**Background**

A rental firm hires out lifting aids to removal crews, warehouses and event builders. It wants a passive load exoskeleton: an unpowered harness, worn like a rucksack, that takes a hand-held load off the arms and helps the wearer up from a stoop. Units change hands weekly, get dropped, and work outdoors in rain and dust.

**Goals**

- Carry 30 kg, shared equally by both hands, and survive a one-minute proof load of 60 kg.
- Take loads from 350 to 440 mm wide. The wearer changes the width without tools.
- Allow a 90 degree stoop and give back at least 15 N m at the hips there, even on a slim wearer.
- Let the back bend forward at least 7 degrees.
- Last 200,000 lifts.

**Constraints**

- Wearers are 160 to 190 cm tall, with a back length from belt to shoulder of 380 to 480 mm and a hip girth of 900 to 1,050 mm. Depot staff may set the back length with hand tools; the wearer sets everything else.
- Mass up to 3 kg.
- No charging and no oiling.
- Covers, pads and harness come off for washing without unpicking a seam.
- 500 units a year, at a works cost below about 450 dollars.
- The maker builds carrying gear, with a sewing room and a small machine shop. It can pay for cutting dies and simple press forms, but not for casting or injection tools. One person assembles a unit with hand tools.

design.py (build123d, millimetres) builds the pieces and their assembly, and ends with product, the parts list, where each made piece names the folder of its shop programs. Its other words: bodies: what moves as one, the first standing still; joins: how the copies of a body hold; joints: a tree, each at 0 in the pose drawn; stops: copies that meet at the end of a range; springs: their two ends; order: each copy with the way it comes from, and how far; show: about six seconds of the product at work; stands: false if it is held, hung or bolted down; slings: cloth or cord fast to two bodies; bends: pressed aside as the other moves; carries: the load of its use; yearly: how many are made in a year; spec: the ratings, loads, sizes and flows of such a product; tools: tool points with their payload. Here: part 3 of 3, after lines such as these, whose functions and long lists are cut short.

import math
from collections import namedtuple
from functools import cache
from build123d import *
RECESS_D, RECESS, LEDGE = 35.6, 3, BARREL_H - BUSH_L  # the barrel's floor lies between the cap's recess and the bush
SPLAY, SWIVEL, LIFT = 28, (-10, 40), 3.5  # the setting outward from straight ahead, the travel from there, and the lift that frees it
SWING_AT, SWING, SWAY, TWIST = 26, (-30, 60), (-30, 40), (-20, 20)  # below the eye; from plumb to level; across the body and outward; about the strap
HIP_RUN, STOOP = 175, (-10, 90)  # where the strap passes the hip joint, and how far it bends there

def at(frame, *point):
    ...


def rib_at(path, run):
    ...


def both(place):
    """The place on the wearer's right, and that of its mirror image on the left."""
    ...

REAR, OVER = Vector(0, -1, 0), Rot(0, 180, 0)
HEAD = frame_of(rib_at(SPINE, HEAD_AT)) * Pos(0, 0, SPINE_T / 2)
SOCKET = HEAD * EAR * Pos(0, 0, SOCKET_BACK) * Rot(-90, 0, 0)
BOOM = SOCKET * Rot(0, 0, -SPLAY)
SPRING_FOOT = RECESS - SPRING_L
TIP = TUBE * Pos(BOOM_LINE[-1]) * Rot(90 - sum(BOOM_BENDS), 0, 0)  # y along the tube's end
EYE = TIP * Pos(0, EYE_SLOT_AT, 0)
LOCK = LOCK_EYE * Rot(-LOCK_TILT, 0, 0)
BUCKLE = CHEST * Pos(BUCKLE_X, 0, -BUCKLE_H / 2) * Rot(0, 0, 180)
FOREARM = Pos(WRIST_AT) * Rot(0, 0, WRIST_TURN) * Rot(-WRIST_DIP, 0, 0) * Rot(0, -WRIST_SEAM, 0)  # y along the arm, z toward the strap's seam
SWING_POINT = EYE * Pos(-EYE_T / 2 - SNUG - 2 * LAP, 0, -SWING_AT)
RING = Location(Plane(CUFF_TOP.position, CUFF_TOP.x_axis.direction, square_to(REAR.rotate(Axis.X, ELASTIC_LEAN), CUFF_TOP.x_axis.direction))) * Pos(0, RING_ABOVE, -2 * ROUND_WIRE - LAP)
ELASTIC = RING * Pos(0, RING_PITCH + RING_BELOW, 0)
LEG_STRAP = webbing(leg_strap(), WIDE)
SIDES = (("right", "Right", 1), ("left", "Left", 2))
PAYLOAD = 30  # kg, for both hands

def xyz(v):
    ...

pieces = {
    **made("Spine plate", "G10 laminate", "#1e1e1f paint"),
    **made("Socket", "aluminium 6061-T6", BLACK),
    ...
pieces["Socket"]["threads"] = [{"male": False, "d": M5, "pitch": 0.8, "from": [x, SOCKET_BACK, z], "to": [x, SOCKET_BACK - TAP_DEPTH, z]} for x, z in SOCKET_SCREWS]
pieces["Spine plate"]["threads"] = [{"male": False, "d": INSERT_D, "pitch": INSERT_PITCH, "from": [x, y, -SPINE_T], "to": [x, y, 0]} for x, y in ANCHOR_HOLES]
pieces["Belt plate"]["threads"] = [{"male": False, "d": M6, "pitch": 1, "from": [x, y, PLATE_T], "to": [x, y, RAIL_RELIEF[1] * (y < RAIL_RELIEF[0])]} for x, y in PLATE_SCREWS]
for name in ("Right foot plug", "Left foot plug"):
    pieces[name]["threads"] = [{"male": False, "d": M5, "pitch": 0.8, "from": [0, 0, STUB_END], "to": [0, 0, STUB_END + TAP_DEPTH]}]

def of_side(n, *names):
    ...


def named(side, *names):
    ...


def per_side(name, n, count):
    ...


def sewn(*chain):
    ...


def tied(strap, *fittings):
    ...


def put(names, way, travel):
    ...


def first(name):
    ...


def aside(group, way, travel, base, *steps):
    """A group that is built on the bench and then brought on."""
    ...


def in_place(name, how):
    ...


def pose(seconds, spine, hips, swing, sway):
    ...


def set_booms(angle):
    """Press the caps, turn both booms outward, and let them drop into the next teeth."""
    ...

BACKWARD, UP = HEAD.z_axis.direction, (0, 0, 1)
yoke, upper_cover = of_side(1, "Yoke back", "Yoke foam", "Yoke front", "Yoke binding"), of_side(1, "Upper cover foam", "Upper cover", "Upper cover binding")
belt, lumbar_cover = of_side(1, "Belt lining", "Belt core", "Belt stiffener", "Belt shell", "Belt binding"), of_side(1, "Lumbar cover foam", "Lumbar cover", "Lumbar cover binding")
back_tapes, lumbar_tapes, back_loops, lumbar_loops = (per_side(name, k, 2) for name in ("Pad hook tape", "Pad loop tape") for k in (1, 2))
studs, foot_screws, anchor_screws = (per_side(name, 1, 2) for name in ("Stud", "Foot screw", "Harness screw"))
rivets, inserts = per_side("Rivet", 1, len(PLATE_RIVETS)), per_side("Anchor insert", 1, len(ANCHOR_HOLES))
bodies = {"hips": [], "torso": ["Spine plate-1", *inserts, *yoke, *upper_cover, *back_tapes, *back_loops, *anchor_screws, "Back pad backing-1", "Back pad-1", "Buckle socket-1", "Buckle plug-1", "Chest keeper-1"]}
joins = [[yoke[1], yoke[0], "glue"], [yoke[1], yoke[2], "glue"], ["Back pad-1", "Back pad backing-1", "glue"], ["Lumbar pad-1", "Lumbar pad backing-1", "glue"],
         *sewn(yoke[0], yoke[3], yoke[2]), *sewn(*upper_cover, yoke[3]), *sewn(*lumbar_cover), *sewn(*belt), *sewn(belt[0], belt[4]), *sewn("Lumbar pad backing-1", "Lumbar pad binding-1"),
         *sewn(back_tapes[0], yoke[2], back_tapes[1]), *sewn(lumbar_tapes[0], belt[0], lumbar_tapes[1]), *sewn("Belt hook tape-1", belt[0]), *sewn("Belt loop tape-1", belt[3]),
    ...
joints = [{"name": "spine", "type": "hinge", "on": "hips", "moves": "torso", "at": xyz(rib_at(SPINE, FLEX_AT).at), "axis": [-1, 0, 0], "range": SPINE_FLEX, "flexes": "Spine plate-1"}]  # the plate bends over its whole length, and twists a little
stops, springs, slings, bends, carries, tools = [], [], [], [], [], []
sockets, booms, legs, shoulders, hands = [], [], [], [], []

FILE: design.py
for side, Side, n in SIDES:
    socket, boom, tip, elastic, lock = (both(place)[n - 1] for place in (SOCKET, BOOM, TIP, ELASTIC, LOCK))
    up, along = socket.z_axis.direction, tip.y_axis.direction
    shoulder = named(Side, "shoulder lining", "shoulder core", "shoulder shell", "shoulder binding")
    thigh, thigh_tapes = named(Side, "thigh lining", "thigh core", "thigh shell", "thigh binding"), named(Side, "thigh loop tape", "thigh hook tape")
    wrist, wrist_tapes = of_side(n, "Wrist band", "Wrist core", "Wrist shell", "Wrist binding"), of_side(n, "Wrist loop tape", "Wrist hook tape")
    pins, rings, bands = (per_side(name, n, 2) for name in ("Cross pin", "Leg ring", "Cross band"))
    screws, tabs = per_side("Socket screw", n, 4), per_side("End tab", n, 4)
    plug, hand_strap_, leg_strap_, side_strap_, chest, front = named(Side, "foot plug", "hand strap", "leg strap", "side strap", "chest strap", "front webbing")
    tube, eye, band, spring, anchor, leg_lock, leg_loop = of_side(n, "Boom", "Tip eye", "Elastic band", "Wave spring", "Anchor strap", "Leg lock", "Leg lock strap")
    bodies["torso"] += [*of_side(n, "Socket", "Bush", "Anchor sleeve", "Lock strap", "Ladder lock", "Strap keeper"), *screws, *shoulder, *bands, anchor, front, chest, side_strap_]
    bodies[f"{side} boom"] = [tube, plug, eye, *pins, spring, *of_side(n, "Cap", "Cap screw")]
    bodies[f"{side} hand"] = [hand_strap_, f"Tail keeper-{n}", *wrist, *wrist_tapes]
    bodies["hips"] += [leg_strap_]
    bodies[f"{side} leg"] = [band, *tabs, *thigh, *thigh_tapes, *rings, *of_side(n, "Ring strap", "Cuff strap")]
    joins += [[f"Bush-{n}", f"Socket-{n}", "press"],
              [plug, tube, "glue"], [eye, tube, "glue"],  # retaining compound on the plug's land and epoxy on the eye carry the torque; the pins clock them and make them safe
              [pins[0], plug, "press"], [pins[0], tube, "press"], [pins[1], eye, "press"], [pins[1], tube, "press"],
              [f"Cap screw-{n}", plug, "glue"], [anchor_screws[n - 1], inserts[n - 1], "glue"], *([screw, f"Socket-{n}", "glue"] for screw in screws),  # medium thread locker
              *sewn(*shoulder), *sewn(bands[0], shoulder[2], bands[1]), *sewn(*wrist), *sewn(*thigh),
              *sewn(anchor, shoulder[2], front, f"Lock strap-{n}"), *sewn(front, chest), *sewn(side_strap_, belt[0]), *sewn(leg_loop, belt[3]),  # box stitches through all layers, clear of the bindings
              *sewn(hand_strap_, wrist[0]), *sewn(f"Cuff strap-{n}", thigh[0]),  # likewise, 18 x 30 and 22 x 60
              *sewn(leg_strap_, tabs[3], band, tabs[2]), *sewn(tabs[0], f"Ring strap-{n}", tabs[1]), *sewn(band, f"Ring strap-{n}"),
              *sewn(wrist_tapes[0], wrist[2]), *sewn(wrist_tapes[1], wrist[0]), *sewn(thigh_tapes[0], thigh[2]), *sewn(thigh_tapes[1], thigh[0]),  # loop on the shells, hooks inside the tips
              *tied(f"Lock strap-{n}", f"Ladder lock-{n}"), *tied(leg_loop, leg_lock), *tied(f"Ring strap-{n}", *rings),  # looped round a bar and stitched
              *tied(chest, f"Strap keeper-{n}", ("Buckle socket-1", "Buckle plug-1")[n - 1]),  # stitched round the socket's bar, threaded through the plug and the keepers
              *tied(side_strap_, f"Ladder lock-{n}"), *tied(leg_strap_, leg_lock), *tied(hand_strap_, eye, f"Tail keeper-{n}"), *tied(f"Cuff strap-{n}", *rings)]  # threaded so that the load pinches the tail, and set by hand
    swivel, travel = f"{side} swivel", sorted(end * (2 * n - 3) for end in SWIVEL)
    joints += [
        {"name": swivel, "type": "turn-slide", "on": "torso", "moves": f"{side} boom", "at": xyz(socket.position), "axis": xyz(up), "range": {"slide": [0, LIFT], "turn": travel},
         "after": {f"{swivel}.slide": LIFT}, "holds_by": [plug, f"Socket-{n}"]},  # the spring and the load both keep its teeth in mesh
        {"name": f"{side} swing", "type": "ball", "on": f"{side} boom", "moves": f"{side} hand", "at": xyz(both(SWING_POINT)[n - 1].position), "axis": UP,
         "range": {"tilt": sorted(end * (2 * n - 3) for end in SWAY), "lean": sorted(-end for end in SWING), "turn": TWIST}, "flexes": hand_strap_, "holds_by": "hand"},
        {"name": f"{side} hip", "type": "hinge", "on": "hips", "moves": f"{side} leg", "at": xyz(both(Pos(rib_at(LEG_STRAP.path, HIP_RUN).at))[n - 1].position), "axis": [1, 0, 0], "range": STOOP,
         "flexes": leg_strap_, "holds_by": "hand"}]  # the wearer's thigh holds it and the wearer's hip is the hinge: the strap bends round it and the elastic stretches
    bends.append([hand_strap_, shoulder[3]])
    stops += [{"joint": f"{swivel}.turn", "at": end, "between": [plug, f"Socket-{n}"]} for end in travel]
    stops += [{"joint": f"{swivel}.slide", "at": end, "between": [piece, f"Socket-{n}"]} for end, piece in ((0, plug), (LIFT, f"Cap-{n}"))]
    springs.append({"copy": spring, "from": ["torso", xyz(at(socket, 0, 0, RECESS))], "to": [f"{side} boom", xyz(at(socket, 0, 0, SPRING_FOOT))]})
    slings.append([side_strap_, "torso", "hips"])
    carries.append({"on": [eye], "newtons": round(9.81 * PAYLOAD / 2)})
    tools.append({"on": wrist[2], "at": xyz(both(FOREARM)[n - 1].position), "payload_kg": PAYLOAD / 2})
    sockets += [*aside(f"{side} socket", BACKWARD, 30, f"Socket-{n}", put(f"Bush-{n}", up, 70)), put(screws, -BACKWARD, 25)]
    booms += [*aside(f"{side} boom", up, 70, plug, put(tube, up, 30), put(pins[0], boom.x_axis.direction, 30), put(eye, along, 30), put(pins[1], tip.x_axis.direction, 30)),
              *aside(f"{side} cap", -up, 12, f"Cap-{n}", put(spring, up, 10)), put(f"Cap screw-{n}", -up, 20)]
    arm, face, inward = both(FOREARM)[n - 1].y_axis.direction, elastic.z_axis.direction, -both(RING)[n - 1].z_axis.direction
    shoulders += [*aside(f"{side} shoulder strap", UP, 60, shoulder[0], put(shoulder[1], UP, 300), put(shoulder[2], UP, 300), in_place(shoulder[3], "wound"),
                         put(anchor, BACKWARD, 10), put(front, -REAR, 10), put(bands, Vector(UP) - REAR, 10),
                         *aside(f"{side} ladder lock", lock.z_axis.direction, 20, f"Ladder lock-{n}", in_place(f"Lock strap-{n}", "threaded"))), in_place(side_strap_, "threaded")]
    legs += [*aside(f"{side} leg lock", REAR, 20, leg_lock, in_place(leg_loop, "threaded")), in_place(leg_strap_, "threaded"),
             *aside(f"{side} leg set", face, 20, thigh[0], *(in_place(name, "wound") for name in (*thigh[1:], *thigh_tapes)),
                    *aside(f"{side} rings", inward, 20, rings[0], put(rings[1], inward, 10), in_place(f"Ring strap-{n}", "threaded"), in_place(f"Cuff strap-{n}", "threaded")),
                    put(band, elastic.y_axis.direction, 40), put(tabs[0], face, 20), put(tabs[1], -face, 20), put(tabs[2], face, 20), put(tabs[3], -face, 20))]
    hands += [in_place(hand_strap_, "threaded"), put(f"Tail keeper-{n}", -tip.z_axis.direction, 30),  # the strap is sewn to its cuff on the bench, and its tail is hemmed once it is threaded
              *aside(f"{side} wrist cuff", arm, 60, wrist[0], *(put(name, arm, 50) for name in (*wrist[1:3], *wrist_tapes)), in_place(wrist[3], "wound"))]

loads = [{"joint": "right swivel.turn", "newtons": 150},  # a hand pushes the boom against its stop; the left side is the mirror image
         {"on": "Tip eye-1", "newtons": round(9.81 * PAYLOAD / 2), "way": xyz((FOREARM.position - EYE.position).normalized())}]  # the rated load, held out in front

order = [  # yoke, harness, covers and pads are sewn away from the frame, and come off it again for washing
    first("Spine plate-1"),  # "wound" binding is folded round its edge as it is sewn; belt, shoulder straps and cuffs are stacked and sewn flat, not slid or wound together as worn
    put(inserts, BACKWARD, 15),
    *aside("yoke", HEAD.y_axis.direction, 270, yoke[2], put(back_tapes, -BACKWARD, 10), put(yoke[1], BACKWARD, 20), put(yoke[0], BACKWARD, 20), in_place(yoke[3], "wound"),
           *aside("upper cover", BACKWARD, 20, upper_cover[0], put(upper_cover[1], BACKWARD, 10), in_place(upper_cover[2], "wound"))), *sockets,
    *aside("harness", -REAR, 40, belt[0], *(put(name, UP, 200) for name in (*belt[1:4], "Belt loop tape-1", "Belt hook tape-1")), in_place(belt[4], "wound"), put(lumbar_tapes, -REAR, 10), *legs, *shoulders,
           *aside("chest strap", BUCKLE.z_axis.direction, 20, "Buckle socket-1", put("Buckle plug-1", (-1, 0, 0), 25), put(["Strap keeper-1", "Strap keeper-2", "Chest keeper-1"], BUCKLE.z_axis.direction, 10),
                  in_place("Left chest strap-1", "threaded"), in_place("Right chest strap-1", "threaded")), put("Belt plate-1", REAR, 10), put(rivets, -REAR, 15)),
    put(["Anchor sleeve-1", "Anchor sleeve-2"], -BACKWARD, 10), put(anchor_screws, -BACKWARD, 20), put(foot_screws, REAR, 25), put(["Cover sleeve-1", "Cover sleeve-2"], REAR, 10),
    *aside("lumbar cover", REAR, 20, lumbar_cover[0], put(lumbar_cover[1], REAR, 10), in_place(lumbar_cover[2], "wound")), put(studs, REAR, 30),
    *aside("lumbar pad", -REAR, 20, "Lumbar pad backing-1", put(lumbar_loops, REAR, 10), in_place("Lumbar pad binding-1", "wound"), put("Lumbar pad-1", -REAR, 10)),
    *aside("back pad", -BACKWARD, 20, "Back pad backing-1", put(back_loops, BACKWARD, 10), put("Back pad-1", -BACKWARD, 10)), *booms, *hands]

# There is no supply, drive, board, sensor or cable: the wearer moves every axis.
# Spine: the laminate is a leaf spring that bends with the wearer's back. A load on the booms lays its pad on the back, which props it; every edge is milled.
# Spine to belt: the studs and the foot screws clamp the forked foot to the rails, and take its bending as a couple.
# Swivel: a loaded strap turns the boom with up to 21 N m, 45 MPa on the 14 teeth in mesh. The spring holds them in with 11 N, and 50 N on the cap frees them; the tips stand 290 to 490 apart.
# The plug's land keeps those teeth within 0.05 of the journal's axis; anodised, their play and the bush's take up 0.13.
# Fit: drawn at its largest, but for the thigh cuffs. The rows of the belt plate and those of the shoulder straps' anchors together set the back's length, and each leg lock takes up 196, which lifts the cuff to 369 below the belt.
# The hooks in the outer tips land on loop at every girth: the belt's from 790 to 1200, the thigh cuffs' from 330 to 650, the wrist cuffs' from 140 to 240.
product = {
    "name": "Passive load exoskeleton", "yearly": 500, "pieces": pieces, "bodies": bodies, "joins": joins, "joints": joints, "stops": stops, "springs": springs, "slings": slings, "bends": bends, "order": order,
    "carries": carries, "tools": tools, "stands": False,  # it is worn
    "show": [*set_booms(30),
             pose(1.3, 8, (60, 60), 25, -10),
             pose(1.2, 0, (0, 0), -15, 0),
             pose(0.6, 2, (25, -10), -15, 0), pose(0.6, 2, (-10, 25), -15, 0),
             pose(1.0, -3, (0, 0), 45, 20),
             pose(0.7, 0, (0, 0), 0, 0)],
    "spec": {"loads": loads, "grams": 2350},
}
